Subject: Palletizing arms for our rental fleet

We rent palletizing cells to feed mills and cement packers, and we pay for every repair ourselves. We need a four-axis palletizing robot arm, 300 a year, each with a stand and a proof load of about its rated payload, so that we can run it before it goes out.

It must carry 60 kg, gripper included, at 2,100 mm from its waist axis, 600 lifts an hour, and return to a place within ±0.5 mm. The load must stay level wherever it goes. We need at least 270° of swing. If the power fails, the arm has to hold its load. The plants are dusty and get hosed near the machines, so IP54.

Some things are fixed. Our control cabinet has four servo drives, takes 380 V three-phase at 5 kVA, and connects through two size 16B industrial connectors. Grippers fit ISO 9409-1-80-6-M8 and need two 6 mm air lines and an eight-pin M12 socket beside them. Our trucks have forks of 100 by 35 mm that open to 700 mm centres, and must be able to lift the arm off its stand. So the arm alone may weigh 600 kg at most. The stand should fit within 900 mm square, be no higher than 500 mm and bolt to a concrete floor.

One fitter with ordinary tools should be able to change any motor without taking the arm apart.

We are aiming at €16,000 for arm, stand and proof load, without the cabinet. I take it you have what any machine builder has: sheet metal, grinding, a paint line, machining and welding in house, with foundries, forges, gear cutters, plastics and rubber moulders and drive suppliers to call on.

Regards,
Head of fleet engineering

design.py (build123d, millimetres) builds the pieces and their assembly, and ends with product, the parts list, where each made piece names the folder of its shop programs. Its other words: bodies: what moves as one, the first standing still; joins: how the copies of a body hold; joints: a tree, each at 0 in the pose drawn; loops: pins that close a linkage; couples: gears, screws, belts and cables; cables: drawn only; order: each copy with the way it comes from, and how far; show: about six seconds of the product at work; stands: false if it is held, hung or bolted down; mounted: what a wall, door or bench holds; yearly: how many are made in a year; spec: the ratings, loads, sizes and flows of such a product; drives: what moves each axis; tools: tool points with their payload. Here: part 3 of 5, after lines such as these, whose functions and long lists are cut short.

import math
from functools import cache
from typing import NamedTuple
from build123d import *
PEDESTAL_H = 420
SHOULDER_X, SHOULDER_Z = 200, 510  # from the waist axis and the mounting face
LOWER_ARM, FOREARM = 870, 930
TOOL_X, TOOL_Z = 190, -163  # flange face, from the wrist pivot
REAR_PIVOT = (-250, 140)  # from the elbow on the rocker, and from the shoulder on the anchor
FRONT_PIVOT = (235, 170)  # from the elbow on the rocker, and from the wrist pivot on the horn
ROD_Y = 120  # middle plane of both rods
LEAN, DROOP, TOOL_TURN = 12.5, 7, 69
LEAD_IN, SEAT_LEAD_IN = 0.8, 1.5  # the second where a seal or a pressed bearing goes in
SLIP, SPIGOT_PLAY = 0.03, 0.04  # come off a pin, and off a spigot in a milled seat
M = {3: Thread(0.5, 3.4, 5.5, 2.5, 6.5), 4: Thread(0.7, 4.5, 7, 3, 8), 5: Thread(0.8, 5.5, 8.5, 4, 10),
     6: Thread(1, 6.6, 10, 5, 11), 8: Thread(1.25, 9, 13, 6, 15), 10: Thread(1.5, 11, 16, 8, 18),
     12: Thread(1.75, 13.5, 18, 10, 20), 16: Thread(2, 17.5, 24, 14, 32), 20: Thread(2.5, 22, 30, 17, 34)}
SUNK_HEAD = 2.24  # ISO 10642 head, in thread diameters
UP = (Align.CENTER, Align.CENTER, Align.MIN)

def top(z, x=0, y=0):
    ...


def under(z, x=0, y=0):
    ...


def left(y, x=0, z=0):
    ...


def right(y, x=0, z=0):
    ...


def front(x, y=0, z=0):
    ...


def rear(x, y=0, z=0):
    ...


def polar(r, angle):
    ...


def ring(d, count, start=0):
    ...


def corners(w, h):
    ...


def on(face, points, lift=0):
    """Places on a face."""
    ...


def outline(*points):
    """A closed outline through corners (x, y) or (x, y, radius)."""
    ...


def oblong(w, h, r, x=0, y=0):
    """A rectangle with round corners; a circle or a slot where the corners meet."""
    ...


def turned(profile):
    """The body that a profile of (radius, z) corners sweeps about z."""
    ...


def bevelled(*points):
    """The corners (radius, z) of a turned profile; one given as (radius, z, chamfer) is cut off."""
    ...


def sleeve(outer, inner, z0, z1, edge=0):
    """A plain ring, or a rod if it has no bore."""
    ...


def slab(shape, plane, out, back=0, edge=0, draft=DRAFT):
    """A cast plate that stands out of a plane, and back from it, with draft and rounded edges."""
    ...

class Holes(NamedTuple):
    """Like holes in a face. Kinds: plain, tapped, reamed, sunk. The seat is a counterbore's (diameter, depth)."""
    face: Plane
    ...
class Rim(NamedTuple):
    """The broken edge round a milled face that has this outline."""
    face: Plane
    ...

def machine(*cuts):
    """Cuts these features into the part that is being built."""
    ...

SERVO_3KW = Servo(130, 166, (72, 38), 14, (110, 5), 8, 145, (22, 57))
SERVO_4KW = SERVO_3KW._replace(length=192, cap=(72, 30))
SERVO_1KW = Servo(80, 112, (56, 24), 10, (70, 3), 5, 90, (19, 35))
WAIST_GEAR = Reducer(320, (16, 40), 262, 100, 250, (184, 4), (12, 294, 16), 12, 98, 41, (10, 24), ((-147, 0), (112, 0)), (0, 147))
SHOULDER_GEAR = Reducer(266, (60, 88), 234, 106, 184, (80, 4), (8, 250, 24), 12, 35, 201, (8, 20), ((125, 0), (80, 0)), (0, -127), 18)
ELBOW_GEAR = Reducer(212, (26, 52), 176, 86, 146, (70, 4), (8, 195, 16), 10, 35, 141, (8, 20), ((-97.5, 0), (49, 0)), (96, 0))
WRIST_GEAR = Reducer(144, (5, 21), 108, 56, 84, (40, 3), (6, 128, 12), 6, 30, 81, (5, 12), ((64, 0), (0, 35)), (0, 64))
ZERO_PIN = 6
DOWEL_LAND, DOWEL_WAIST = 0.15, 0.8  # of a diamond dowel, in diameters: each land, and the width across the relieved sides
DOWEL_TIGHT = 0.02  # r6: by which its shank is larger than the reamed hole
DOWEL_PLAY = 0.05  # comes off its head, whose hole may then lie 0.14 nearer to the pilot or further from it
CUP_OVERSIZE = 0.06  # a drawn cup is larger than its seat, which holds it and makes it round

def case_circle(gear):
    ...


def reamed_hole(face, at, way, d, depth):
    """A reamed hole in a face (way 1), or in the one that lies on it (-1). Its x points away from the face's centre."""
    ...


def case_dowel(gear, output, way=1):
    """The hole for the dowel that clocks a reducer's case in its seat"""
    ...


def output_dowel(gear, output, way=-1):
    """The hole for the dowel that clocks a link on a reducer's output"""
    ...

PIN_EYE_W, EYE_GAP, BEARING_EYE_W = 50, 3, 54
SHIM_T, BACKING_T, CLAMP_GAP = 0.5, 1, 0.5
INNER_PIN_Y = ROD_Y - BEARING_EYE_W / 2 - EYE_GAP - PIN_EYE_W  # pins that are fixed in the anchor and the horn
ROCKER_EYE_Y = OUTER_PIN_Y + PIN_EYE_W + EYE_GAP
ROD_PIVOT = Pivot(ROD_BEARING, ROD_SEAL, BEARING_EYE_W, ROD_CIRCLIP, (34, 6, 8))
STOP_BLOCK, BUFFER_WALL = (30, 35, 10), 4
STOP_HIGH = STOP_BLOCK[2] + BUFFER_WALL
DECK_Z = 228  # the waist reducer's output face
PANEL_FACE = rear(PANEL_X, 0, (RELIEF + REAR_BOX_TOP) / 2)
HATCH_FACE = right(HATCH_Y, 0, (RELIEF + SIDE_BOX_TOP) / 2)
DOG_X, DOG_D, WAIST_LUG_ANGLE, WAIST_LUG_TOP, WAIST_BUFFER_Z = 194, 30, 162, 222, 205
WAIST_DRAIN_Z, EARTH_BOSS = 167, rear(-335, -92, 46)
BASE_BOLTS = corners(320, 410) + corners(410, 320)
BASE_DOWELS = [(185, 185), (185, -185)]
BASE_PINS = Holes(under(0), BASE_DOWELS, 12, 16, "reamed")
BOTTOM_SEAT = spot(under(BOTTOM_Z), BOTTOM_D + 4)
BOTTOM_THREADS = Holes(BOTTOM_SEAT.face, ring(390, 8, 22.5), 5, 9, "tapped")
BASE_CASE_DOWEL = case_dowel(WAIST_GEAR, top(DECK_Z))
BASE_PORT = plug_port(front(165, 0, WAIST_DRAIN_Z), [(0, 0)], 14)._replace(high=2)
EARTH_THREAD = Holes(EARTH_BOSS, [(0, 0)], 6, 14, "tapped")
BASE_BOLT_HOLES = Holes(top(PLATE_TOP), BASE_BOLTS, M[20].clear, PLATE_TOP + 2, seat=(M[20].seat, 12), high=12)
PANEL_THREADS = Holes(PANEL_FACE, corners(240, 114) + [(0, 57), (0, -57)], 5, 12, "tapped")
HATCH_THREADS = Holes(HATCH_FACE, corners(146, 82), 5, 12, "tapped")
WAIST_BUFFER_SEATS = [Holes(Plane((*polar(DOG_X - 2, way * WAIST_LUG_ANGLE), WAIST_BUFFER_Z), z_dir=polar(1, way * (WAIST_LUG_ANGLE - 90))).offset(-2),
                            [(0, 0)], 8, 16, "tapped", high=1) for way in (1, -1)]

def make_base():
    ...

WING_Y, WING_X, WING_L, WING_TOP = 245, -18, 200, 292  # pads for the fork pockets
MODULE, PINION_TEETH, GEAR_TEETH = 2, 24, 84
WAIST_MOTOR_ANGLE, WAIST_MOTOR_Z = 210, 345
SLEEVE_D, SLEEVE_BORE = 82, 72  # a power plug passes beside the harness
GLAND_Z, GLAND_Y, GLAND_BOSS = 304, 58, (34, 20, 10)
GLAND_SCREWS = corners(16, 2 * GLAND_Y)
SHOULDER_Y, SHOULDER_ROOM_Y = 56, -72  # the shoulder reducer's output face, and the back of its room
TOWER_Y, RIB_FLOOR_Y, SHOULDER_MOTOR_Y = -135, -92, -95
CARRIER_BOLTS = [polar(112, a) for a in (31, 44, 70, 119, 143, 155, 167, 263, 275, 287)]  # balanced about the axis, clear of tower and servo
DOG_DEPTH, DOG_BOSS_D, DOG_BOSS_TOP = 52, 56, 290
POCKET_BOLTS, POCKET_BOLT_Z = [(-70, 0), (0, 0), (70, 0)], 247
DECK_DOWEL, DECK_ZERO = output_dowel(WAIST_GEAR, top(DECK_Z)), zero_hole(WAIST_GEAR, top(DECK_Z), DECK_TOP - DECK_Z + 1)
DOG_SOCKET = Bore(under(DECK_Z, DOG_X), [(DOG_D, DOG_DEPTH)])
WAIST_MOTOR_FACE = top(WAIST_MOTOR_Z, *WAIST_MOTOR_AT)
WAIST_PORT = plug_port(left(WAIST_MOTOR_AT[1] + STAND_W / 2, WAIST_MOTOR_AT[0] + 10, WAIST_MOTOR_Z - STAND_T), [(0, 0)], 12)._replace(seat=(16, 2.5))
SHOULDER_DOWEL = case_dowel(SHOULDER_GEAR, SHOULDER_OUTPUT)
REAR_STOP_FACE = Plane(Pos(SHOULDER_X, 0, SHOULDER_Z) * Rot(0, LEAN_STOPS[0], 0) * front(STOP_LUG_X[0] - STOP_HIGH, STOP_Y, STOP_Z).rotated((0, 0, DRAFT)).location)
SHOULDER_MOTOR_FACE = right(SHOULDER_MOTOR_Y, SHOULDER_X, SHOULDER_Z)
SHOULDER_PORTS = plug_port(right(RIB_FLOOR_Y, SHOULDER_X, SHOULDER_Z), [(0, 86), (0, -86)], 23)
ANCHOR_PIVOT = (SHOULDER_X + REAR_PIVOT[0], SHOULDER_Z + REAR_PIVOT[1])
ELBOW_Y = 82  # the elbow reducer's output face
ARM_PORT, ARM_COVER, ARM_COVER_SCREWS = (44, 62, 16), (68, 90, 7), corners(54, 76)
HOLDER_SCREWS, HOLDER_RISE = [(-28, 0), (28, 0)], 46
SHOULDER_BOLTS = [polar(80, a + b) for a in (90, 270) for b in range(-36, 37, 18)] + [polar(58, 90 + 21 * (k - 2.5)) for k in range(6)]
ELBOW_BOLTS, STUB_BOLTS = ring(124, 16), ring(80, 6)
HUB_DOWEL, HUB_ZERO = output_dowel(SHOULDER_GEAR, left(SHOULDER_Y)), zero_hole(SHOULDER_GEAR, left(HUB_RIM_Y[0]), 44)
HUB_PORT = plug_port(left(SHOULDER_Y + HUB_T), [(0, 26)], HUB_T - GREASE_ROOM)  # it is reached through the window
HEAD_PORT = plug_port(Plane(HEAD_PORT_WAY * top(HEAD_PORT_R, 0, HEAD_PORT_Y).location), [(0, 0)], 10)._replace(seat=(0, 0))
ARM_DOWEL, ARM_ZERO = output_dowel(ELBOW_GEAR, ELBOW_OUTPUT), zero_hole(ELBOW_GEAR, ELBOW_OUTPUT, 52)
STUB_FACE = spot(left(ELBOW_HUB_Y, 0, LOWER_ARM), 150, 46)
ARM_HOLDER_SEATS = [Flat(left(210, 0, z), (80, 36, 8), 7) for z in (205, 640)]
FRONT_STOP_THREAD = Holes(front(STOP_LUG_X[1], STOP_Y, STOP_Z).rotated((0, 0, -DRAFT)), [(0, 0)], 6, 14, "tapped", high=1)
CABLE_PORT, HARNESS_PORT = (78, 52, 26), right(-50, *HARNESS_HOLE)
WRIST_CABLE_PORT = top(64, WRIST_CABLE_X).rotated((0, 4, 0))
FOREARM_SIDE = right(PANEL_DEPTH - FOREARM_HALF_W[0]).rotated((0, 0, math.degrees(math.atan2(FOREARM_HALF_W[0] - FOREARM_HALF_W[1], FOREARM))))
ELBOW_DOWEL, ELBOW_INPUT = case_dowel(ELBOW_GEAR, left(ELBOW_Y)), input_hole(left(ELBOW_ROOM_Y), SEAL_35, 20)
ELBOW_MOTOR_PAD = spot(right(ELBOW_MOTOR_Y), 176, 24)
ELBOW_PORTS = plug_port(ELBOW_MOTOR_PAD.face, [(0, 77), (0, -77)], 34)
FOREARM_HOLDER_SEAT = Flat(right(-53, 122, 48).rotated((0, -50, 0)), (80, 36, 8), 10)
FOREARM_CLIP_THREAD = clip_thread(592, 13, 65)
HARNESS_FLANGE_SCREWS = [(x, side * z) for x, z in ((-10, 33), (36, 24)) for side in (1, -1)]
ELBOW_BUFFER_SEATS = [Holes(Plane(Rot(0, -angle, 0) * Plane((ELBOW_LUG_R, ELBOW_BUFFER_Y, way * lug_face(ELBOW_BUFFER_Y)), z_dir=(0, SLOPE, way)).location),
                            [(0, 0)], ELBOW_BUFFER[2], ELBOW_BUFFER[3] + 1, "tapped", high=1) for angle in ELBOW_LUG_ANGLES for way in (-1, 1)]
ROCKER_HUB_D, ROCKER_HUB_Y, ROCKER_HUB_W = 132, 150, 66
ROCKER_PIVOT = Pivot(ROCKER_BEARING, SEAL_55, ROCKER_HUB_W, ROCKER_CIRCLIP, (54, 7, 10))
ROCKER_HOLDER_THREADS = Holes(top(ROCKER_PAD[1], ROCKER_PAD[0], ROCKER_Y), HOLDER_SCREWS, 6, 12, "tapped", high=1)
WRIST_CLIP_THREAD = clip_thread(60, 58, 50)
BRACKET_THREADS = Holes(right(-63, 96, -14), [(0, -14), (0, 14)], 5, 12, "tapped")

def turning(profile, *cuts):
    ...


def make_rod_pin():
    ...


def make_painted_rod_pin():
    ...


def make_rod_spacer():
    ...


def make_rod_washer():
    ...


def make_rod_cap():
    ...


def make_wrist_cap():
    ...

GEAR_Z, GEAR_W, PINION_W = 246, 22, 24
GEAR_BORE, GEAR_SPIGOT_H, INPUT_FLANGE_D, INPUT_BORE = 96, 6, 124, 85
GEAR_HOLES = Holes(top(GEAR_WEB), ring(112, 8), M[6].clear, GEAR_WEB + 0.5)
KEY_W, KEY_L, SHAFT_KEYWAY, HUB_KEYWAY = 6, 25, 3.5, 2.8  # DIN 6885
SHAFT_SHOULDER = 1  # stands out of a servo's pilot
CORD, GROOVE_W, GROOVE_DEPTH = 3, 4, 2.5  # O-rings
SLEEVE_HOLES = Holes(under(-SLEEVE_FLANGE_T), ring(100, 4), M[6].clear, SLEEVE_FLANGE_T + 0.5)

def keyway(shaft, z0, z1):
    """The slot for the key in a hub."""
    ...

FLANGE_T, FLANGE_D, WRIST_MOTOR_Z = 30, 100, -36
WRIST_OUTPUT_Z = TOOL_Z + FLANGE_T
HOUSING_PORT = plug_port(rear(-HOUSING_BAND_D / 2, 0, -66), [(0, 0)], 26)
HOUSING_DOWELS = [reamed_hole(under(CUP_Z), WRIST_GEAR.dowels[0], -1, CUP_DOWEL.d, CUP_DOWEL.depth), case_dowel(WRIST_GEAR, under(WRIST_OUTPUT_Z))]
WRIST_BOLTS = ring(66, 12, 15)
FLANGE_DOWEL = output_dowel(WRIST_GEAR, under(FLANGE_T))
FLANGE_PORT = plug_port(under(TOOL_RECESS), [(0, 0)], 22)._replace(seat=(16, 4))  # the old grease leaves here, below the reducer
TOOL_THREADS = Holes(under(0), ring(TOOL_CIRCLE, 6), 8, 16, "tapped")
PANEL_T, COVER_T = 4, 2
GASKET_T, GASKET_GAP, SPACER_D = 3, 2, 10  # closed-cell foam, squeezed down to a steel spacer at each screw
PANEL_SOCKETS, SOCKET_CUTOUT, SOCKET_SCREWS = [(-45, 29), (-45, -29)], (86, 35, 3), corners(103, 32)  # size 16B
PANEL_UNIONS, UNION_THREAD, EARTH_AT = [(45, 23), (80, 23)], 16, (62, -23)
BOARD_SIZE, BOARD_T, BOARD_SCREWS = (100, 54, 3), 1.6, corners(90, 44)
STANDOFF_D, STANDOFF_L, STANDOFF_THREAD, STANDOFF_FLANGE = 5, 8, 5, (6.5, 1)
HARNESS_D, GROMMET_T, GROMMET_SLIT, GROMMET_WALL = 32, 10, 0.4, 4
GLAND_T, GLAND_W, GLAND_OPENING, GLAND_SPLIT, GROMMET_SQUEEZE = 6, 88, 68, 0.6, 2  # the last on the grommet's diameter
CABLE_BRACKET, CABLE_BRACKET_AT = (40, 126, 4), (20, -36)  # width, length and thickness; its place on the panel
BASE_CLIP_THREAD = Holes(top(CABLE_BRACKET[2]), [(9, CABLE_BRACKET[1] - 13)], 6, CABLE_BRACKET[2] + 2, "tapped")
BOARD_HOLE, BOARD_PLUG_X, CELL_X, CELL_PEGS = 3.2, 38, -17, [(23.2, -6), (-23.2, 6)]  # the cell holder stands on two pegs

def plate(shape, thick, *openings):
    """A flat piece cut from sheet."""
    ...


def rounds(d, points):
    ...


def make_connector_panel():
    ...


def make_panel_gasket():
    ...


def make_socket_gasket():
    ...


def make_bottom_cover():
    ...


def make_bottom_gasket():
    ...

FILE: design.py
def make_gland_plate():
    """One of two halves, which close round the cables from either side"""
    side = [(GLAND_W / 2, GLAND_SPLIT / 2, 0), (GLAND_W / 2, 26, 20), (GLAND_BOSS[0] / 2 + 2, GLAND_Y + GLAND_BOSS[1] / 2 + 1, 8)]
    shape = outline(*side, *[(-x, y, r) for x, y, r in side[::-1]])
    return plate(shape, GLAND_T, *rounds(GLAND_OPENING, [(0, 0)]), *rounds(M[6].clear, GLAND_SCREWS[:2]))


def make_cable_bracket():
    """It stands on the back of the connector panel, and carries the clip that holds all leads in the base."""
    w, length, thick = CABLE_BRACKET
    with BuildPart() as bracket:
        add(plate(outline((-w / 2, 0), (w / 2, 0), (w / 2, length, 6), (-w / 2, length, 6)), thick))
        machine(BASE_CLIP_THREAD)
    return bracket.part


def make_harness_flange():
    """It keeps the grommet in the port where the harness enters the forearm."""
    w, h, r = CABLE_PORT
    shape = oblong(w + 28, h + 28, r + 14) & oblong(w + 20, h + 28, 6, 31)
    return plate(shape, COVER_T, oblong(w - 2 * GROMMET_WALL, h - 2 * GROMMET_WALL, r - GROMMET_WALL), *rounds(M[4].clear, HARNESS_FLANGE_SCREWS))


def make_forearm_grommet():
    """It lines a cable port of the forearm."""
    w, h, r = CABLE_PORT
    outer, inner = [oblong(w - 2 * inset, h - 2 * inset, r - inset) for inset in (0.05, GROMMET_WALL)]
    return plate(outer, GROMMET_T, inner)


def make_arm_cover():
    return plate(oblong(*ARM_COVER), COVER_T, *rounds(M[4].clear, ARM_COVER_SCREWS))


def make_battery_board():
    return plate(oblong(*BOARD_SIZE), BOARD_T, *rounds(BOARD_HOLE, BOARD_SCREWS), *rounds(2.6, [(CELL_X + x, y) for x, y in CELL_PEGS]))


# ---------------------------------------------------------------- wrist bracket: a foot, a web and a flange, seen from above
BRACKET_FOOT, BRACKET_WEB, BRACKET_FLANGE, BRACKET_BEND = 12, (13, 48), 58, 2  # behind the screws; x and depth of the web; x of the flange's end
BRACKET_Z, BRACKET_FITTINGS = (-28, 62), [(32, 44), (32, 17), (32, -10)]


def make_wrist_bracket():
    (x, deep), t, r = BRACKET_WEB, COVER_T, BRACKET_BEND
    with BuildPart() as bracket:
        section = outline((-BRACKET_FOOT, 0), (x + t, 0, r + t), (x + t, t - deep, r), (BRACKET_FLANGE, t - deep), (BRACKET_FLANGE, -deep), (x, -deep, r + t),
                          (x, -t, r), (-BRACKET_FOOT, -t))
        extrude(top(BRACKET_Z[0]) * section, amount=BRACKET_Z[1] - BRACKET_Z[0], dir=(0, 0, 1))
        for y, holes in ((0, rounds(M[5].clear, BRACKET_THREADS.at)), (t - deep, rounds(UNION_THREAD + 0.2, BRACKET_FITTINGS))):
            for hole in holes:
                extrude(right(y) * hole, amount=t, dir=(0, -1, 0), mode=Mode.SUBTRACT)
    return bracket.part


# ---------------------------------------------------------------- stops
# They meet beyond the controller's limits, the waist's at 152 degrees each way. The buffers cushion a slow run onto them.
# In a crash at full speed the arm and its reducers wind up; the waist's pin then bends at about 150 kN and takes the rest of 1,420 J in some 5 mm.
# At the shoulder about 180 kN pass from lug to lug through a steel block, at 190 MPa and in compression only. Pin, block and buffer are renewed after that.
DOG_L = DOG_DEPTH + 38
WAIST_DOG = bevelled((0, 0), ((DOG_D - SLIP) / 2, 0, 1), ((DOG_D - SLIP) / 2, DOG_L, 1), (0, DOG_L))
KEY_HOLE = 7
STOP_HOLE = Holes(top(STOP_BLOCK[2]), [(0, 0)], M[6].clear, STOP_BLOCK[2] + 0.5, seat=(M[6].seat, 6.5))


def make_waist_dog():
    return turning(WAIST_DOG)


def make_stop_block():
    with BuildPart() as block:
        Box(*STOP_BLOCK, align=UP)
        machine(STOP_HOLE)
    return block.part


def make_shoulder_buffer():
    """A rubber boot over a stop block, with a hole for the key over its screw."""
    w, h, _ = STOP_BLOCK
    with BuildPart() as boot:
        add(slab(oblong(w + 2 * BUFFER_WALL, h + 2 * BUFFER_WALL, BUFFER_WALL), top(0), STOP_HIGH, edge=3, draft=1))
        Box(*STOP_BLOCK, align=UP, mode=Mode.SUBTRACT)
        Hole(KEY_HOLE / 2)
    return boot.part


# ---------------------------------------------------------------- fork pockets, about the middle bolt; y points outward
POCKET_L, POCKET_BOX, POCKET_WALL, POCKET_T = 218, (120, 50), 4, 8
POCKET_FLOOR, POCKET_SKIRT, POCKET_RIBS, POCKET_RIB_T = 18, 17, (-96, 96), 8  # floor and skirt: above and below the bolts
POCKET_RIB = [(0, 0), (100, 0), (100, -5), (8, 3 - POCKET_FLOOR - POCKET_SKIRT), (0, 3 - POCKET_FLOOR - POCKET_SKIRT)]
TUBE_CORNER = 2  # outer radius of a hollow section, in walls


def box_tube(w, h, wall, length):
    return plate(oblong(w, h, TUBE_CORNER * wall), length, oblong(w - 2 * wall, h - 2 * wall, (TUBE_CORNER - 1) * wall))


def make_pocket_tube():
    return box_tube(*POCKET_BOX, POCKET_WALL, POCKET_L)


def make_pocket_plate():
    high = POCKET_SKIRT + POCKET_FLOOR + POCKET_BOX[1]
    return plate(oblong(POCKET_L, high, 4, 0, high / 2 - POCKET_SKIRT), POCKET_T, *rounds(M[10].clear, POCKET_BOLTS))


def make_pocket_rib():
    return plate(outline(*POCKET_RIB), POCKET_RIB_T)


# ---------------------------------------------------------------- pedestal, arc welded
TABLE, TABLE_T = (600, 620, 20), 15
LEG, LEGS_AT, RAIL, FRAME_WALL = (50, 100), (544, 516), 50, 4
FOOT, FOOT_T, FEET_AT, FOOT_ANCHORS = 240, 12, (544, 540), [(85, 85), (-85, 85), (85, -85)]
LEG_L = PEDESTAL_H - TABLE_T - FOOT_T
RAILS_Z = (PEDESTAL_H - TABLE_T - RAIL / 2, PEDESTAL_H - 223)
GUSSET, GUSSET_T = [(0, 0), (80, 0), (80, 14), (10, 180), (0, 180)], 10
TABLE_PINS = Holes(top(TABLE_T), BASE_DOWELS, 12, 9)  # reamed to their full depth
TABLE_RIMS = [Rim(face, oblong(*TABLE)) for face in (under(0), top(TABLE_T))]
RAIL_VENT = Holes(right(-RAIL / 2, 0, 40), [(0, 0)], 5, FRAME_WALL + 1)


def make_table():
    with BuildPart() as table:
        add(plate(oblong(*TABLE), TABLE_T, *rounds(M[20].clear, BASE_BOLTS)))
        machine(TABLE_PINS, *TABLE_RIMS)
    return table.part


def make_leg():
    return box_tube(*LEG, FRAME_WALL, LEG_L)


def rail(length):
    with BuildPart() as tube:
        add(box_tube(RAIL, RAIL, FRAME_WALL, length))
        machine(RAIL_VENT)
    return tube.part


def make_side_rail():
    return rail(LEGS_AT[0] - LEG[0])


def make_cross_rail():
    return rail(LEGS_AT[1] - LEG[1])


def make_foot():
    return plate(oblong(FOOT, FOOT, 8), FOOT_T, *rounds(M[16].clear, FOOT_ANCHORS), *rounds(FOOT_T, [(0, 0)]))


def make_gusset():
    return plate(outline(*GUSSET), GUSSET_T)


# ---------------------------------------------------------------- hanger of the test weights, arc welded
WEIGHT_D, WEIGHT_L, WEIGHT_WALL, WEIGHT_DROP = 168, 286, 22, 127
ADAPTER_D, HANGER_T, HANGER_NECK, TIE_ROD_L = 112, 12, 50, 700


def make_weight_adapter():
    return plate(oblong(ADAPTER_D, ADAPTER_D, ADAPTER_D / 2), HANGER_T, *rounds(M[8].clear, TOOL_THREADS.at))


def make_weight_hanger():
    with BuildSketch() as shape:
        Circle(WEIGHT_D / 2 - 6)
        Rectangle(HANGER_NECK, WEIGHT_DROP - HANGER_T, align=(Align.CENTER, Align.MIN))
    return plate(shape.sketch, HANGER_T, *rounds(M[20].clear, [(0, 0)]))


@cache
def test_weight():
    r, hole, wall = WEIGHT_D / 2, M[20].clear / 2, WEIGHT_WALL
    return turning(bevelled((hole, 0), (r, 0, 2), (r, WEIGHT_L, 2), (hole, WEIGHT_L), (hole, WEIGHT_L - wall), (r - wall, WEIGHT_L - wall), (r - wall, wall), (hole, wall)))


# ---------------------------------------------------------------- bought: fasteners
def hexagon(flats, z0, z1):
    with BuildPart() as prism:
        with BuildSketch(top(z0)):
            RegularPolygon(flats / 2, 6, major_radius=False)
        extrude(amount=z1 - z0)
    return prism.part


def keyed(profile, key, depth):
    """A turned fastener with a hexagon socket in its top."""
    high = max(z for _, z, *_ in profile)
    with BuildPart() as part:
        add(turned(bevelled(*profile)))
        add(hexagon(key, high - depth, high), mode=Mode.SUBTRACT)
    return part.part


@cache
def screw(d, length):
    """ISO 4762"""
    return keyed([(0, -length), (d / 2, -length, 0.5), (d / 2, 0), (M[d].head / 2, 0), (M[d].head / 2, d, d / 10), (0, d)], M[d].key, 0.55 * d)


@cache
def sunk_screw(d, length):
    """ISO 10642"""
    return keyed([(0, -length), (d / 2, -length, 0.4), (d / 2, (1 - SUNK_HEAD) * d / 2), (SUNK_HEAD * d / 2, 0), (0, 0)], 0.625 * d, 0.44 * d)


@cache
def set_screw(d, length):
    """ISO 4026"""
    return keyed([(0, -length), (d / 2, -length, 0.6), (d / 2, 0), (0, 0)], d / 2, 0.75 * d)


@cache
def grease_plug():
    """DIN 908"""
    return keyed([(0, -8), (5, -8, 0.7), (5, 0), (7, 0), (7, 3, 0.5), (0, 3)], 5, 5)


@cache
def nut(d, flats, high):
    with BuildPart() as part:
        add(hexagon(flats, 0, high))
        add(sleeve(1.16 * flats, 0, 0, high, min(0.08 * flats, high / 3)), mode=Mode.INTERSECT)
        Hole(d / 2)
    return part.part


@cache
def locking_nut():
    """ISO 7040, M20"""
    with BuildPart() as part:
        add([nut(20, 30, 18), turned([(10, 18), (14, 18), (14, 24, 3), (10, 24)])])
    return part.part


@cache
def standoff():
    """ISO 13918 IT: it is welded on, so that the cover stays tight."""
    (flange, thick), r, floor = STANDOFF_FLANGE, STANDOFF_D / 2, STANDOFF_L - STANDOFF_THREAD
    return turning([(0, 0), (flange / 2, 0), (flange / 2, thick), (r, thick), (r, STANDOFF_L), (1.5, STANDOFF_L), (1.5, floor), (0, floor)])


@cache
def anchor_bolt():
    """Stud, washer and nut; what is in the floor is left out"""
    with BuildPart() as part:
        add([sleeve(16, 0, -FOOT_T, 26, 1), sleeve(30, 0, 0, 3), nut(16, 24, 15).moved(Pos(0, 0, 3))])
    return part.part


@cache
def parallel_key():
    with BuildPart() as key:
        extrude(oblong(KEY_L, KEY_W, KEY_W / 2), amount=KEY_W)
    return key.part


@cache
def o_ring(bore, cord=CORD):
    with BuildPart() as part:
        Torus((bore + cord) / 2, cord / 2)
    return part.part


# ---------------------------------------------------------------- bought: seals and bearings
@cache
def lip_seal(d, outside, w):
    """Its open side, with the spring, looks along z. Rim and lip are drawn as they lie when fitted"""
    r, h = d / 2, (outside - d) / 2
    rim = [(0.93, 0), (1, 0.1), (1, 0.9), (0.93, 1), (0.76, 1), (0.72, 0.95), (0.72, 0.28)]
    lip = [(0.3, 0.28), (0.25, 0.42), (0.3, 0.56), (0.4, 0.6), (0.4, 0.74), (0.3, 0.95), (0.23, 0.95), (0, 0.72), (0.2, 0.28), (0.22, 0)]
    return turning([(r + a * h, b * w) for a, b in rim] + [(r + a * w, b * w) for a, b in lip])


RACE_ANGLE, ROLLER_TAPER = 14, 2


def raceway(bearing, z, angle):
    """The radius of a cone that meets the rollers' axes on the shaft's axis."""
    apex = 0.47 * bearing.width - (bearing.bore + bearing.outside) / 4 / math.tan(math.radians(RACE_ANGLE - ROLLER_TAPER))
    return (z - apex) * math.tan(math.radians(angle))


@cache
def taper_cup(bearing):
    """The outer ring; its back lies on z = 0."""
    inner = [(raceway(bearing, z, RACE_ANGLE) + 0.04, z) for z in (bearing.cup, 0)]
    return turning(bevelled((bearing.outside / 2, 0, 1), (bearing.outside / 2, bearing.cup, 0.4), *inner))


@cache
def taper_cone(bearing):
    """The inner ring with its rollers."""
    back, nose = bearing.width, bearing.width - bearing.cone
    low, high = back - 0.87 * bearing.cone, back - 0.19 * bearing.cone
    r_low, r_high = [raceway(bearing, z, RACE_ANGLE - 2 * ROLLER_TAPER) + 0.1 for z in (low, high)]
    lean, middle, long = RACE_ANGLE - ROLLER_TAPER, (low + high) / 2, 0.6 * bearing.cone
    pitch = raceway(bearing, middle, lean)
    slant = pitch / math.sin(math.radians(lean))
    with BuildPart() as cone:
        add(turned(bevelled((bearing.bore / 2, nose, 0.6), (r_low + 0.7, nose), (r_low + 0.7, low), (r_low, low), (r_high, high), (r_high + 2, high),
                            (r_high + 2, back), (bearing.bore / 2, back, 1))))
        with Locations(*[Rot(0, 0, 360 * k / bearing.rollers) * Pos(pitch, 0, middle) * Rot(0, lean, 0) for k in range(bearing.rollers)]):
            Cone(*[(slant + way * long / 2) * math.tan(math.radians(ROLLER_TAPER)) for way in (-1, 1)], long)
    return cone.part


@cache
def cup_ring(bearing, thick):
    """It lies on the outer ring's back."""
    return sleeve(bearing.outside - 0.2, bearing.outside - 10, -thick, 0)


@cache
def cone_shim(bearing):
    """DIN 988"""
    return sleeve(bearing.bore + 10, bearing.bore + 0.2, -SHIM_T, 0)


@cache
def circlip(clip):
    """As it lies in its groove."""
    r, gap = clip.groove / 2, 22
    with BuildPart() as part:
        with BuildSketch():
            Circle(r)
            with Locations((clip.back / 4, 0)):
                Circle(r - 0.75 * clip.back, mode=Mode.SUBTRACT)
            Polygon((0, 0), polar(2 * r, -gap), polar(2 * r, gap), align=None, mode=Mode.SUBTRACT)
            with Locations(*[polar(r - clip.lug / 2 - 0.1, side * gap) for side in (1, -1)]):
                Circle(clip.lug / 2 - 0.1)
                Circle(clip.hole / 2, mode=Mode.SUBTRACT)
        extrude(amount=clip.thick / 2, both=True)
    return part.part


def needle_bearing(bore, outside, width):
    """The drawn cup and its needles, standing on z = 0; the cage is left out"""
    r, needle = (outside + CUP_OVERSIZE) / 2, (outside - bore) / 2 - 1
    with BuildPart() as bearing:
        add(turned([(bore / 2 + 0.6, 0), (r, 0, 0.8), (r, width, 0.8), (bore / 2 + 0.6, width), (bore / 2 + 0.6, width - 1), (r - 1, width - 1), (r - 1, 1), (bore / 2 + 0.6, 1)]))
        with Locations(top(width / 2)):
            with PolarLocations((bore + needle + RUNNING) / 2, 36):
                Cylinder(needle / 2, width - 3)
    return bearing.part


def ball_bearing(bore, outside, width, balls):
    """Both rings and the balls, standing on z = 0."""
    section = (outside - bore) / 2
    ball = min(0.3 * section, 0.42 * width)
    with BuildPart() as bearing:
        add(sleeve(outside, bore, 0, width))
        add(sleeve(bore + section + 1.5 * ball, bore + section - 1.5 * ball, 0, width), mode=Mode.SUBTRACT)
        with Locations(top(width / 2)):
            with PolarLocations((bore + section) / 2, balls):
                Sphere(ball, rotation=(0, 90, 0))
    return bearing.part


# ---------------------------------------------------------------- bought: servo motors, face on z = 0, shaft toward -z
SHIELD, SOCKETS_AT, SOCKET_BASE, SOCKET_L = 0.78, (0.62, 0.89), 4, 12  # the first two in lengths of the frame
POWER_PLUG, SIGNAL_PLUG = 26, 18
ENCODER_SHAFT, RUNNING, TIE_SCREW_CIRCLE = 9, 0.06, 108


def servo_sockets(servo):
    """Face and size of the power socket and the encoder socket."""
    sizes = (POWER_PLUG if servo.square > 100 else SIGNAL_PLUG, SIGNAL_PLUG)
    return [(front(servo.square / 2 + SOCKET_BASE, 0, round(share * servo.length)), d) for share, d in zip(SOCKETS_AT, sizes)]


def servo_stations(servo):
    """Journal, bearing width, and where the front bearing, the stator and the shield begin."""
    wide = round(0.11 * servo.square)
    return servo.shaft[0] + 8, wide, 2, wide + 8, round(SHIELD * servo.length)


def servo_shell(servo, z0, z1, socket):
    """A length of the housing, with its corners hollowed for the screws, and one socket."""
    clear = M[servo.screw].head / 2 + 2
    corner = 2 * (servo.square / 2 - servo.circle / 8 ** 0.5 + clear)
    face, d = socket
    with BuildPart() as shell:
        with BuildSketch(top(z0)):
            Rectangle(servo.square, servo.square)
            with Locations(*corners(servo.square, servo.square)):
                RectangleRounded(corner, corner, clear, mode=Mode.SUBTRACT)
        extrude(amount=z1 - z0)
        extrude(face * oblong(d + 6, d + 6, 3), amount=SOCKET_BASE + 1, dir=-face.z_dir)
        add(face * sleeve(d, d - 6, 0, SOCKET_L))
    return shell.part


@cache
def servo_frame(servo):
    journal, wide, bearing, stator, shield = servo_stations(servo)
    with BuildPart() as frame:
        with BuildSketch():
            Rectangle(servo.square, servo.square)
            Circle(servo.circle / 2 + M[servo.screw].head / 2 + 3, mode=Mode.INTERSECT)
            with Locations(*ring(servo.circle, 4, 45)):
                Circle(M[servo.screw].clear / 2, mode=Mode.SUBTRACT)
        extrude(amount=servo.flange)
        add(servo_shell(servo, servo.flange, shield, servo_sockets(servo)[0]))
        add(turned(bevelled((0, -servo.pilot[1]), ((servo.pilot[0] - SLIP) / 2, -servo.pilot[1], 0.5), ((servo.pilot[0] - SLIP) / 2, 0), (0, 0))))
        add([sleeve(journal + 1, 0, -servo.pilot[1], bearing), sleeve(2 * journal, 0, bearing, stator - 4), sleeve(0.84 * servo.square, 0, stator - 4, shield)], mode=Mode.SUBTRACT)
    return frame.part


@cache
def servo_shield(servo):
    """The rear shield, which holds the second bearing and the brake. The heads of its tie screws are drawn in one with it"""
    journal, wide, _, _, shield = servo_stations(servo)
    with BuildPart() as part:
        add(servo_shell(servo, shield, servo.length, servo_sockets(servo)[1]))
        add([sleeve(0.84 * servo.square, 0, shield, servo.length - wide - 2), sleeve(2 * journal, 0, shield, servo.length - 2),
             sleeve(journal, 0, shield, servo.length)], mode=Mode.SUBTRACT)
        if servo.square > TIE_SCREW_CIRCLE:
            with Locations(*on(top(servo.length), ring(TIE_SCREW_CIRCLE, 4, 45))):
                add([sleeve(M[5].seat, M[5].head, -4, 0), hexagon(M[5].key, -3, 0)], mode=Mode.SUBTRACT)
    return part.part


@cache
def servo_cap(servo):
    d, high = servo.cap
    z = servo.length
    return turning([(d / 2 - 3, z), (d / 2 + 6, z), (d / 2 + 6, z + 5, 1), (d / 2, z + 5, 2), (d / 2 - 1, z + high, 5), (0, z + high), (0, z + high - 3), (d / 2 - 4, z + high - 3, 3)])


@cache
def servo_stator(servo):
    _, _, _, stator, shield = servo_stations(servo)
    r, bore, end = 0.42 * servo.square, 0.26 * servo.square, shield - 0.14 * servo.length
    head = 0.1 * servo.square
    return turning([(bore + 3, stator, 2), (r - 4, stator, 2), (r - 4, stator + head), (r, stator + head), (r, end - head), (r - 4, end - head), (r - 4, end, 2),
                    (bore + 3, end, 2), (bore + 3, end - head), (bore, end - head), (bore, stator + head), (bore + 3, stator + head)])


@cache
def servo_brake(servo):
    journal, wide, _, _, shield = servo_stations(servo)
    return sleeve(0.8 * servo.square, journal + 1, shield - 0.12 * servo.length, servo.length - wide - 2, 1)


@cache
def servo_encoder(servo):
    return sleeve(servo.cap[0] - 14, ENCODER_SHAFT + 1, servo.length, servo.length + servo.cap[1] - 7, 1)


@cache
def servo_bearing(servo):
    journal, wide, *_ = servo_stations(servo)
    return ball_bearing(journal + RUNNING, 2 * journal, wide, 9)


def servo_bearing_places(servo):
    _, wide, bearing, *_ = servo_stations(servo)
    return [Pos(0, 0, bearing), Pos(0, 0, servo.length - 2 - wide)]


def key_place(servo):
    return front(servo.shaft[0] / 2 - SHAFT_KEYWAY, 0, 2 + KEY_L / 2 - servo.shaft[1]).location * Rot(0, 0, 90)


def shaft_thread(servo):
    return Holes(under(-servo.shaft[1]), [(0, 0)], 8 if servo.shaft[0] > 20 else 6, 20, "tapped")


@cache
def servo_rotor(servo):
    journal, wide, bearing, stator, shield = servo_stations(servo)
    r, tip, shoulder = (servo.shaft[0] - SLIP) / 2, -servo.shaft[1], -servo.pilot[1] - SHAFT_SHOULDER
    core, first, last = 0.25 * servo.square, bearing + wide + 0.1, shield - 0.14 * servo.length - 0.1 * servo.square
    with BuildPart() as rotor:
        add(turned(bevelled((0, tip), (r, tip, LEAD_IN), (r, shoulder), (journal / 2, shoulder), (journal / 2, first), (journal / 2 + 2, first),
                            (journal / 2 + 2, stator + 0.1 * servo.square), (core, stator + 0.1 * servo.square), (core, last), (journal / 2, last),
                            (journal / 2, servo.length - 2.1), (ENCODER_SHAFT / 2, servo.length - 2.1), (ENCODER_SHAFT / 2, servo.length + 12), (0, servo.length + 12))))
        add(key_place(servo) * parallel_key(), mode=Mode.SUBTRACT)
        machine(shaft_thread(servo))
    return rotor.part


def plug_outlet(d):
    """Where the lead leaves an elbow plug."""
    return Pos(1.5 * d, 0, SOCKET_L + d)


@cache
def elbow_plug(d):
    out, _, high = plug_outlet(d).position
    with BuildPart() as plug:
        add(turned(bevelled((d / 2, 2), (d / 2 + 3, 2, 1), (d / 2 + 3, SOCKET_L + 4, 1), (d / 2, SOCKET_L + 4), (d / 2, high + d / 2, d / 5), (0, high + d / 2), (0, SOCKET_L), (d / 2, SOCKET_L))))
        add(front(0, 0, high) * sleeve(0.8 * d, 0, 0, out - 0.4 * d))
        add(front(0, 0, high) * hexagon(0.85 * d, out - 0.4 * d, out))
    return plug.part


# ---------------------------------------------------------------- bought: cycloidal reducers, output face on z = 0, input toward -z
ECCENTRIC, CRANKS, END_PLATE_T, GEAR_SEAL_H = 1.5, 3, 8, 7


class Stack(NamedTuple):
    """The inside of a reducer: diameters, and where each layer ends toward the input."""
    bore: float
    journal: float
    cranks: float  # circle
    crank: float
    post: float
    wide: float  # of a main bearing and of the planets
    disc: float
    flange: float
    bearings: tuple
    discs: tuple
    planets: float


def stack(gear):
    flange = -2 * gear.thread - 2
    deep = gear.length + gear.proud + flange
    wide, disc, journal = round(0.18 * deep), round(0.14 * deep), round(0.76 * gear.body)
    first, room = flange - wide, (journal - gear.hub) / 2
    second = first - 2 * disc - 3 - wide
    return Stack(round(0.9 * gear.body), journal, (journal + gear.hub) / 2, round(0.4 * room), round(0.6 * room), wide, disc, flange, (first, second),
                 (first - 1 - disc, first - 2 - 2 * disc), -gear.length - gear.proud if gear.proud else second - 2.5 - wide)


def case_holes(gear):
    thread = gear.screws[0]
    return Holes(top(-gear.faces[0]), case_circle(gear), M[thread].clear, gear.faces[1], seat=(M[thread].seat, 6.5) if gear is WRIST_GEAR else (0, 0))


def spigot_rings(gear):
    """The O-rings on the case. The waist's has a second, and between the two a groove that meets the grease port in the base."""
    return [Pos(0, 0, -gear.faces[1] - depth) for depth in ((8, 32) if gear is WAIST_GEAR else (8,))]


def grease_way():
    """In the waist reducer's case, from the groove down to the room round the planets."""
    r, z = WAIST_GEAR.body / 2, WAIST_DRAIN_Z - DECK_Z
    return [sleeve(2 * r + 1, 2 * r - 3, z - 4, z + 4), Plane((r, 0, z + 2), z_dir=(-1, 0, -2)) * sleeve(4, 0, 0, 34)]


@cache
def reducer_case(gear):
    inside, lip = stack(gear), gear.carrier / 2 + GEAR_SEAL_H
    body = (gear.body - SPIGOT_PLAY) / 2
    nose = [(lip, -2), (lip + 5, -2), (lip + 5, -gear.faces[0])]
    if gear is SHOULDER_GEAR:  # its first main bearing lies in the nose
        nose[2:] = [(lip + 5, inside.flange + 14), (body, inside.flange + 1), (body, -gear.faces[0])]
    low, high, step = inside.bearings[1] + inside.wide, inside.bearings[0], inside.flange - (RUNNING if gear is SHOULDER_GEAR else 0.5)
    pin_ring = [(inside.bore / 2, low), (inside.bore / 2 - 3, low), (inside.bore / 2 - 3, high), (inside.bore / 2, high)]
    with BuildPart() as case:
        add(turned(bevelled(*nose, (gear.flange / 2, -gear.faces[0], 1), (gear.flange / 2, -gear.faces[1], 1), (body, -gear.faces[1]), (body, -gear.length, 1),
                            (inside.bore / 2, -gear.length), *pin_ring, (inside.bore / 2, step), (lip, step))))
        add([place * sleeve(gear.body, gear.body - 2 * GROOVE_DEPTH, -GROOVE_W / 2, GROOVE_W / 2) for place in spigot_rings(gear)], mode=Mode.SUBTRACT)
        machine(case_holes(gear), case_dowel(gear, top(0), -1), reamed_hole(top(-gear.faces[0]), gear.zero, 1, ZERO_PIN, 8))
        if gear is WAIST_GEAR:
            add(grease_way(), mode=Mode.SUBTRACT)
    return case.part


def output_threads(gear):
    """Only those that are used are drawn"""
    bolts = {WAIST_GEAR: CARRIER_BOLTS, SHOULDER_GEAR: SHOULDER_BOLTS, ELBOW_GEAR: ELBOW_BOLTS, WRIST_GEAR: WRIST_BOLTS}[gear]
    return Holes(top(0), bolts, gear.thread, round(1.6 * gear.thread), "tapped")


def face_ring(gear):
    """The bore of the O-ring in the output face, between pilot and screws"""
    return gear.pilot[0] + 7


FACE_RING = Pos(0, 0, CORD / 2 - GROOVE_DEPTH)
SLEEVE_THREADS = Holes(under(-WAIST_GEAR.length), SLEEVE_HOLES.at, 6, END_PLATE_T, "tapped")
GREASE_HOLES = Holes(top(WAIST_GEAR.pilot[1]), ring(stack(WAIST_GEAR).cranks, CRANKS, 30), 8, WAIST_GEAR.pilot[1] - stack(WAIST_GEAR).bearings[0] + 1)


@cache
def reducer_carrier(gear):
    inside = stack(gear)
    pilot, last = (gear.pilot[0] - SPIGOT_PLAY) / 2, inside.bearings[1]
    with BuildPart() as carrier:
        add(turned(bevelled((0, gear.pilot[1]), (pilot, gear.pilot[1], 0.5), (pilot, 0), (gear.carrier / 2, 0, 0.5), (gear.carrier / 2, inside.flange),
                            (inside.journal / 2, inside.flange), (inside.journal / 2, inside.bearings[0]), (0, inside.bearings[0]))))
        add([sleeve(inside.journal, 0, last, last + inside.wide), sleeve(inside.journal + 5, 0, last - 2, last)])
        for x, y in ring(inside.cranks, CRANKS, 180 / CRANKS):
            add(Pos(x, y) * sleeve(inside.post, 0, END_PLATE_T - gear.length if gear is WAIST_GEAR else last, inside.bearings[0]))
        for x, y in ring(inside.cranks, CRANKS):
            add(Pos(x, y) * sleeve(inside.crank, 0, last - 2, inside.flange), mode=Mode.SUBTRACT)
        add(sleeve(gear.hub + 2 * RUNNING if gear is WAIST_GEAR else gear.hub + 2, 0, -gear.length, gear.pilot[1]), mode=Mode.SUBTRACT)
        add(sleeve(face_ring(gear) + CORD + GROOVE_W, face_ring(gear) + CORD - GROOVE_W, -GROOVE_DEPTH, 0), mode=Mode.SUBTRACT)
        machine(output_threads(gear), output_dowel(gear, top(0), 1))
        if gear is WAIST_GEAR:
            add(sleeve(inside.bore - 2 * GEAR_SEAL_H, SLEEVE_D, -gear.length, END_PLATE_T - gear.length))
            machine(SLEEVE_THREADS, GREASE_HOLES)
    return carrier.part


@cache
def reducer_bearing(gear):
    inside = stack(gear)
    return ball_bearing(inside.journal + RUNNING, inside.bore, inside.wide - 0.06, 24)


def reducer_bearing_places(gear):
    return [Pos(0, 0, z) for z in (stack(gear).bearings[0], stack(gear).bearings[1] + 0.06)]


@cache
def reducer_disc(gear):
    inside = stack(gear)
    d = inside.bore - 7 - 2 * ECCENTRIC
    return plate(oblong(d, d, d / 2), inside.disc, *rounds(gear.hub + 4 * ECCENTRIC, [(0, 0)]), *rounds(inside.crank + 4, ring(inside.cranks, CRANKS)),
                 *rounds(inside.post + 3 * ECCENTRIC, ring(inside.cranks, CRANKS, 180 / CRANKS)))


def reducer_disc_places(gear):
    return [Pos(way * ECCENTRIC, 0, z) for way, z in zip((1, -1), stack(gear).discs)]


@cache
def reducer_crank(gear):
    """A crankshaft with its two eccentrics and its planet."""
    inside = stack(gear)
    with BuildPart() as crank:
        add(sleeve(inside.crank, 0, inside.planets, inside.flange))
        add([place * sleeve(inside.crank + 4, 0, 0, inside.disc) for place in reducer_disc_places(gear)])
        add(sleeve(inside.cranks - gear.hub - 0.4, 0, inside.planets, inside.planets + inside.wide, 0.5))
    return crank.part


def reducer_crank_places(gear):
    return on(top(0), ring(stack(gear).cranks, CRANKS))


OUTPUT_SEAL = Pos(0, 0, -3) * Rot(180, 0, 0)
WAIST_REAR_SEAL = (stack(WAIST_GEAR).bore - 2 * GEAR_SEAL_H, stack(WAIST_GEAR).bore, GEAR_SEAL_H)


def output_seal(gear):
    return gear.carrier, gear.carrier + 2 * GEAR_SEAL_H, GEAR_SEAL_H


INPUT_THREADS = Holes(top(GEAR_Z - DECK_Z), GEAR_HOLES.at, 6, GEAR_Z - DECK_Z - WAIST_GEAR.pilot[1] - 0.1, "tapped")


def input_sleeve():
    """The hollow input of the waist reducer."""
    r, seat, foot = WAIST_GEAR.hub / 2, GEAR_Z - DECK_Z, WAIST_GEAR.pilot[1] + 0.1
    profile = bevelled((INPUT_BORE / 2, stack(WAIST_GEAR).planets), (r, stack(WAIST_GEAR).planets), (r, foot), (INPUT_FLANGE_D / 2, foot), (INPUT_FLANGE_D / 2, seat),
                       ((GEAR_BORE - SLIP) / 2, seat), ((GEAR_BORE - SLIP) / 2, seat + GEAR_SPIGOT_H, 0.5), (INPUT_BORE / 2, seat + GEAR_SPIGOT_H))
    return turning(profile, INPUT_THREADS)


INPUT_WEB = 19


@cache
def input_gear(gear, servo):
    """The reducer's input, as it sits on the servo's shaft."""
    start, tip = -servo.pilot[1] - SHAFT_SHOULDER - 0.5, -servo.shaft[1]
    r, hole = servo.shaft[0] / 2, M[shaft_thread(servo).d].clear / 2
    with BuildPart() as part:
        add(turned(bevelled((r, start, LEAD_IN), (gear.hub / 2, start, 0.5), (gear.hub / 2, tip - INPUT_WEB, 0.5), (hole, tip - INPUT_WEB), (hole, tip), (r, tip))))
        add(keyway(servo.shaft[0], tip, start), mode=Mode.SUBTRACT)
    return part.part


# ---------------------------------------------------------------- bought: fittings
HOLDER_T, CLIP_WALL, CLIP_TAB = 6, 2.3, 1.8
BASE_CLIP, WRIST_CLIP = (35, 15, 6), (18, 12, 5)  # P-clips: bundle, band's width, screw
SOCKET_FLANGE, SOCKET_H, UNION_BACK, LOCK_NUT = (113, 43, 5), 28, 20, (22, 5)
TUBE_STOP = -5
WARNING_PLATE, WARNING_T = (60, 40, 3), 1  # its print is left out
UNION_CORD, UNION_GROOVE = 1.5, (2, 1.2)  # the O-ring under a fitting's head
EARTH_STUD_L, EARTH_WASHER_T, LOCK_WASHER_T, LUG_T, LUG_L, LUG_BARREL = 12, 1.6, 0.7, 0.8, 18, 5


def earth_stud():
    """ISO 13918 PT"""
    return turning(bevelled((0, 0), (3.75, 0), (3.75, 1), (3, 1), (3, EARTH_STUD_L, 0.5), (0, EARTH_STUD_L)))


def earth_lug():
    with BuildPart() as lug:
        add(plate(oblong(11, 11, 5.5) + oblong(12, 4, 1, 8), LUG_T, *rounds(6.4, [(0, 0)])))
        add(front(10, 0, LUG_BARREL / 2) * sleeve(LUG_BARREL, 3, 0, LUG_L - 10))
    return lug.part


@cache
def harness_holder():
    """The hinge and catch of its ring are left out"""
    with BuildPart() as holder:
        add(plate(oblong(76, 30, 6), HOLDER_T, *rounds(M[6].clear, HOLDER_SCREWS)))
        extrude(oblong(26, 22, 4), amount=HOLDER_RISE - HARNESS_D / 2 - 2)
        add(right(0, 0, HOLDER_RISE) * sleeve(HARNESS_D + 12, HARNESS_D + 1, -15, 15, 1.5))
    return holder.part


@cache
def stop_buffer(d, high, stud, length):
    return turning([(0, -length), (stud / 2, -length), (stud / 2, 0), (d / 2, 0), (d / 2 - 1, high, 4), (0, high)])


def clip_loop(clip):
    """The middle of a P-clip's loop, from its screw."""
    return left(0, -clip[0] / 2 - 8, clip[0] / 2 + CLIP_WALL)

@cache
def p_clip(clip):
    """Band and rubber lining are drawn as one"""
    (d, w, size), x = clip, clip_loop(clip).origin.X
    with BuildPart() as part:
        add(plate(outline((x, -w / 2), (w / 2, -w / 2, 0.4 * w), (w / 2, w / 2, 0.4 * w), (x, w / 2)), CLIP_TAB, *rounds(M[size].clear, [(0, 0)])))
        add(clip_loop(clip) * sleeve(d + 2 * CLIP_WALL - 0.2, d, -w / 2 - 1, w / 2 + 1))
    return part.part


@cache
def dowel(gear):
    """A diamond dowel. Its round half is pressed into a link. The other is relieved along x, toward and away from the pilot,
    so that the pilot alone centres and the two lands only clock"""
    d, length = gear.dowel
    land, waist, shank = DOWEL_LAND * d / 2, DOWEL_WAIST * d / 2, (d + DOWEL_TIGHT) / 2
    with BuildPart() as pin:
        add(sleeve(d - DOWEL_PLAY, 0, 0, length, d / 10))
        with BuildSketch(top(length / 2)):
            Polygon((waist, 0), (land, d / 2), (-land, d / 2), (-waist, 0), (-land, -d / 2), (land, -d / 2), align=None)
        extrude(amount=length / 2, mode=Mode.INTERSECT)
        add(turned(bevelled((0, 0), (shank, 0, d / 10), (shank, length / 2), (0, length / 2))))
    return pin.part


@cache
def panel_socket():
    """A bulkhead housing with its contact insert; its levers, and half of the contacts or more, are left out"""
    w, h, r = SOCKET_CUTOUT
    with BuildPart() as socket:
        add(plate(oblong(*SOCKET_FLANGE), 4, *rounds(M[4].clear, SOCKET_SCREWS)))
        extrude(oblong(w + 6, h + 6, r + 3), amount=SOCKET_H)
        extrude(oblong(w - 6, h - 6, r), amount=-14)
        extrude(top(SOCKET_H) * oblong(w, h, r), amount=-12, mode=Mode.SUBTRACT)
        with Locations(top(SOCKET_H - 12)):
            with GridLocations(9, 14, 8, 2):
                Cylinder(1.25, 9, align=UP)
    return socket.part


@cache
def bulkhead(bore, passage=0):
    """A panel fitting: an air union with a stop for each tube, or the socket for the tool's signals."""
    with BuildPart() as fitting:
        add([sleeve(UNION_THREAD, 0, -UNION_BACK, 0), hexagon(UNION_THREAD + 6, 0, 4), sleeve(UNION_THREAD - 2, 0, 4, 13, 0.5)])
        add(sleeve(UNION_THREAD + 2 * UNION_GROOVE[0], UNION_THREAD, 0, UNION_GROOVE[1]), mode=Mode.SUBTRACT)
        add([sleeve(bore, 0, -UNION_BACK, TUBE_STOP), sleeve(bore, 0, TUBE_STOP + 3, 13)], mode=Mode.SUBTRACT)
        if passage:
            Hole(passage / 2)
    return fitting.part


# ---------------------------------------------------------------- where everything stands
FLIP = Rot(180, 0, 0)
ON_BASE = Pos(0, 0, PEDESTAL_H)
ON_ARM = ON_BASE * Pos(SHOULDER_X, 0, SHOULDER_Z) * Rot(0, LEAN, 0)
ON_ROCKER = Pos((ON_ARM * Pos(0, 0, LOWER_ARM)).position)
ON_FOREARM = ON_ROCKER * Rot(0, DROOP, 0)
ON_WRIST = Pos((ON_FOREARM * Pos(FOREARM, 0, 0)).position)
ON_HOUSING = ON_WRIST * Pos(TOOL_X, 0, 0)
ON_TOOL = ON_HOUSING * Pos(0, 0, TOOL_Z) * Rot(0, 0, TOOL_TURN)
ON_REAR_ROD = ON_BASE * Pos(ANCHOR_PIVOT[0], ROD_Y, ANCHOR_PIVOT[1]) * Rot(0, LEAN, 0)
ON_UPPER_ROD = ON_ROCKER * Pos(FRONT_PIVOT[0], ROD_Y, FRONT_PIVOT[1]) * Rot(0, DROOP, 0)


def at(link, face, turn=0):
    return link * face.location * Rot(0, 0, turn)


def heads(link, holes, lift=0):
    """The places of the screws that go into these holes."""
    return [link * place for place in holes.places(lift)]


def lifted(places, z, flip=False):
    return [place * Pos(0, 0, z) * (FLIP if flip else Pos()) for place in places]


WAIST_SERVO, SHOULDER_SERVO = at(ON_BASE, WAIST_MOTOR_FACE, 180), at(ON_BASE, SHOULDER_MOTOR_FACE, 180)
ELBOW_SERVO, WRIST_SERVO = at(ON_FOREARM, ELBOW_MOTOR_PAD.face), at(ON_WRIST, top(WRIST_MOTOR_Z, TOOL_X), -90)
WAIST_ROTOR = WAIST_SERVO * Rot(0, 0, 180 / PINION_TEETH)
WAIST_PINION = WAIST_ROTOR * Pos(0, 0, GEAR_Z - WAIST_MOTOR_Z)
WAIST_CASE = WAIST_CARRIER = ON_BASE * Pos(0, 0, DECK_Z)
SHOULDER_CASE, SHOULDER_CARRIER = at(ON_BASE, left(SHOULDER_Y, SHOULDER_X, SHOULDER_Z)), at(ON_ARM, left(SHOULDER_Y))
ELBOW_CASE, ELBOW_CARRIER = at(ON_FOREARM, left(ELBOW_Y)), at(ON_ARM, left(ELBOW_Y, 0, LOWER_ARM))
WRIST_CASE, WRIST_CARRIER = at(ON_WRIST, under(WRIST_OUTPUT_Z, TOOL_X)), at(ON_TOOL, under(FLANGE_T))
SERVOS = {"Waist": (WAIST_SERVO, SERVO_3KW, (180, 180)), "Shoulder": (SHOULDER_SERVO, SERVO_4KW, (0, 0)),
          "Elbow": (ELBOW_SERVO, SERVO_3KW, (180, 180)), "Wrist": (WRIST_SERVO, SERVO_1KW, (145, 100))}  # and where the plugs' leads point
POWER_PLUGS, ENCODER_PLUGS = [[at(place, servo_sockets(servo)[k][0], turns[k]) for place, servo, turns in SERVOS.values()] for k in (0, 1)]
KEYS = [place * key_place(servo) for place, servo in ((WAIST_ROTOR, SERVO_3KW), (SHOULDER_SERVO, SERVO_4KW), (ELBOW_SERVO, SERVO_3KW), (WRIST_SERVO, SERVO_1KW))]
# Each reducer has a grease port on either side, so that new grease drives the old through it. Shoulder and elbow are filled through the lower arm,
# and drain and vent beside their servos. The waist is filled from the base until grease has passed the pinion's bearing and leaves under its seal.
PORTS = [place for link, holes in ((ON_BASE, WAIST_PORT), (ON_BASE, BASE_PORT), (ON_BASE, SHOULDER_PORTS), (ON_FOREARM, ELBOW_PORTS), (ON_HOUSING, HOUSING_PORT),
                                   (ON_TOOL, FLANGE_PORT), (ON_ARM, HUB_PORT), (ON_ARM, HEAD_PORT)) for place in heads(link, holes)]
DOWELS = {"Waist": [(ON_BASE, BASE_CASE_DOWEL), (ON_BASE, DECK_DOWEL)], "Shoulder": [(ON_BASE, SHOULDER_DOWEL), (ON_ARM, HUB_DOWEL)],
          "Elbow": [(ON_FOREARM, ELBOW_DOWEL), (ON_ARM, ARM_DOWEL)], "Wrist": [(ON_HOUSING, HOUSING_DOWELS[1]), (ON_TOOL, FLANGE_DOWEL), (ON_HOUSING, HOUSING_DOWELS[0])]}


def dowels(axis, gear):
    """In the case, in the output, and at the wrist a third between gear housing and cup."""
    return [heads(link, hole, -gear.dowel[1] / 2)[0] for link, hole in DOWELS[axis]]


def servo_screws(place, servo):
    return [place * Pos(x, y, servo.flange) for x, y in ring(servo.circle, 4, 45)]


def input_seal(place, servo):
    return place * Pos(0, 0, -servo.pilot[1] - 2) * FLIP


def input_screw(place, servo):
    return place * Pos(0, 0, -servo.shaft[1] - INPUT_WEB) * FLIP


# The four rod pivots: anchor, rocker's rear, rocker's front, wrist's horn.
ROD_PINS = [at(ON_BASE, left(INNER_PIN_Y, *ANCHOR_PIVOT)), at(ON_REAR_ROD, left(-PIN_EYE_W / 2, 0, LOWER_ARM)),
            at(ON_UPPER_ROD, left(-PIN_EYE_W / 2)), at(ON_WRIST, left(INNER_PIN_Y, *FRONT_PIVOT))]
ROD_EYES = [at(ON_REAR_ROD, left(-BEARING_EYE_W / 2)), at(ON_ROCKER, left(ROCKER_EYE_Y, *REAR_PIVOT)),
            at(ON_ROCKER, left(ROCKER_EYE_Y, *FRONT_PIVOT)), at(ON_UPPER_ROD, left(-BEARING_EYE_W / 2, FOREARM))]
ROD_BEARINGS = lifted(ROD_EYES, ROD_PIVOT.backs[0], True) + lifted(ROD_EYES, ROD_PIVOT.backs[1])
STUB, ROCKER_EYE = at(ON_ARM, STUB_FACE.face), at(ON_ROCKER, left(ROCKER_HUB_Y))
ROCKER_BEARINGS = lifted([ROCKER_EYE], ROCKER_PIVOT.backs[0], True) + lifted([ROCKER_EYE], ROCKER_PIVOT.backs[1])
CHEEKS = [at(ON_WRIST, left(0)), at(ON_WRIST, right(0))]
HOLDERS = [*(at(ON_ARM, seat.face) for seat in ARM_HOLDER_SEATS), at(ON_ROCKER, ROCKER_HOLDER_THREADS.face), at(ON_FOREARM, FOREARM_HOLDER_SEAT.face)]
DOG, SHOULDER_STOPS = at(ON_BASE, DOG_SOCKET.face.offset(-DOG_DEPTH)), [at(ON_ARM, FRONT_STOP_THREAD.face), at(ON_BASE, REAR_STOP_FACE)]
CABLE_PORTS = [at(ON_FOREARM, face) for face in (HARNESS_PORT, WRIST_CABLE_PORT)]
WARNINGS = [at(ON_BASE, right(RIB_FLOOR_Y, 107, 340)), at(ON_FOREARM, FOREARM_SIDE) * Pos(315, 6)]  # below the shoulder servo's plugs, and ahead of the elbow's servo
WAIST_BUFFERS, STOP_BUFFERS = [[heads(link, holes)[0] for holes in seats] for link, seats in ((ON_BASE, WAIST_BUFFER_SEATS), (ON_FOREARM, ELBOW_BUFFER_SEATS))]
PANEL, HATCH = at(ON_BASE, PANEL_FACE.offset(GASKET_GAP)), at(ON_BASE, HATCH_FACE.offset(GASKET_GAP))
EARTH, BOTTOM = PANEL * Pos(*EARTH_AT) * Rot(0, 180, 0), at(ON_BASE, BOTTOM_SEAT.face)
BASE_EARTH, CLIP_BRACKET = at(ON_BASE, EARTH_THREAD.face, 90), PANEL * Pos(*CABLE_BRACKET_AT) * Rot(-90, 0, 0)
LOOP_SPLAY = 45  # the wrist's leads leave the forearm's clip outward at this angle, and come back to the cheek's at the same
CLIPS = [heads(CLIP_BRACKET, BASE_CLIP_THREAD)[0], at(ON_FOREARM, FOREARM_CLIP_THREAD.face, LOOP_SPLAY - 90), at(ON_WRIST, WRIST_CLIP_THREAD.face, -LOOP_SPLAY - 90)]
BOARD = HATCH * Pos(0, 0, -STANDOFF_L) * FLIP
BRACKET = ON_WRIST * Pos(BRACKET_THREADS.face.origin)
BULKHEADS = [*(PANEL * place for place in on(top(PANEL_T), PANEL_UNIONS)), *(BRACKET * place for place in on(right(-BRACKET_WEB[1]), BRACKET_FITTINGS[::-1]))]
POCKETS = [ON_BASE * Pos(WING_X, side * WING_Y, POCKET_BOLT_Z) * Rot(0, 0, 90 - 90 * side) for side in (1, -1)]
QUARTERS = [(1, 1), (-1, 1), (-1, -1), (1, -1)]
FEET = [Pos(x, y) * Rot(0, 0, 90 * k) for k, (x, y) in enumerate(corners(*FEET_AT))]
GUSSETS = [Plane((i * (LEGS_AT[0] + u * LEG[0]) / 2, j * (LEGS_AT[1] + v * LEG[1]) / 2, FOOT_T), x_dir=(i * u, j * v, 0), z_dir=(j * v, -i * u, 0)).location * Pos(0, 0, -GUSSET_T / 2)
           for i, j in QUARTERS for u, v in ((1, 0), (0, 1))]
DRUMS = [at(ON_TOOL, face(side * HANGER_T / 2, 0, -WEIGHT_DROP)) for face, side in ((front, 1), (rear, -1))]

if __name__ == "__main__":
    rod_pin, painted_rod_pin, rod_washer = make_rod_pin(), make_painted_rod_pin(), make_rod_washer()
    grommet, arm_cover, gland_plate = make_forearm_grommet(), make_arm_cover(), make_gland_plate()
    stop_block, shoulder_buffer = make_stop_block(), make_shoulder_buffer()
    foot, leg, gusset, side_rail, cross_rail = make_foot(), make_leg(), make_gusset(), make_side_rail(), make_cross_rail()
    pocket_plate, pocket_tube, pocket_rib = make_pocket_plate(), make_pocket_tube(), make_pocket_rib()
    rod_spacer, rod_cap, wrist_cap, socket_gasket = make_rod_spacer(), make_rod_cap(), make_wrist_cap(), make_socket_gasket()
    assembly = Compound(children=[
        *[p * foot for p in FEET],  # Foot
        *[Pos(x, y, FOOT_T) * leg for x, y in corners(*LEGS_AT)],  # Leg
        *[p * gusset for p in GUSSETS],  # Gusset
        *[front((LEG[0] - LEGS_AT[0]) / 2, j * (LEGS_AT[1] + LEG[1] - RAIL) / 2, z).location * side_rail for z in RAILS_Z for j in (1, -1)],  # Side rail
        *[left((LEG[1] - LEGS_AT[1]) / 2, i * LEGS_AT[0] / 2, z).location * cross_rail for z in RAILS_Z for i in (1, -1)],  # Cross rail
        Pos(0, 0, PEDESTAL_H - TABLE_T) * make_table(),  # Table-1
        *[p * Pos(x, y, FOOT_T) * anchor_bolt() for p in FEET for x, y in FOOT_ANCHORS],  # Floor anchor

        ON_BASE * make_base(),  # Base-1
        *[p * sleeve(12, 0, 0, 22, 1.2) for p in heads(ON_BASE, BASE_PINS, -14)],  # Base dowel
        *[p * screw(20, 60) for p in heads(ON_BASE, BASE_BOLT_HOLES)],  # Base bolt
        *[p * sleeve(37, 21, 0, 3) for p in on(top(PEDESTAL_H - TABLE_T - 3), BASE_BOLTS)],  # Base washer
        *[p * nut(20, 30, 18) for p in on(top(PEDESTAL_H - TABLE_T - 21), BASE_BOLTS)],  # Base nut
        *[p * sleeve(SPACER_D, 5.3, 0, GASKET_GAP) for holes in (BOTTOM_THREADS, PANEL_THREADS, HATCH_THREADS) for p in heads(ON_BASE, holes)],  # Gasket spacer
        BOTTOM * make_bottom_gasket(),  # Bottom gasket-1
        BOTTOM * Pos(0, 0, GASKET_GAP) * make_bottom_cover(),  # Bottom cover-1
        *[p * screw(5, 10) for p in heads(ON_BASE, BOTTOM_THREADS, GASKET_GAP + COVER_T)],  # Bottom cover screw
        at(ON_BASE, PANEL_FACE) * make_panel_gasket(),  # Panel gasket-1
        PANEL * make_connector_panel(),  # Connector panel-1
        *[p * screw(5, 12) for p in heads(ON_BASE, PANEL_THREADS, GASKET_GAP + PANEL_T)],  # Panel screw
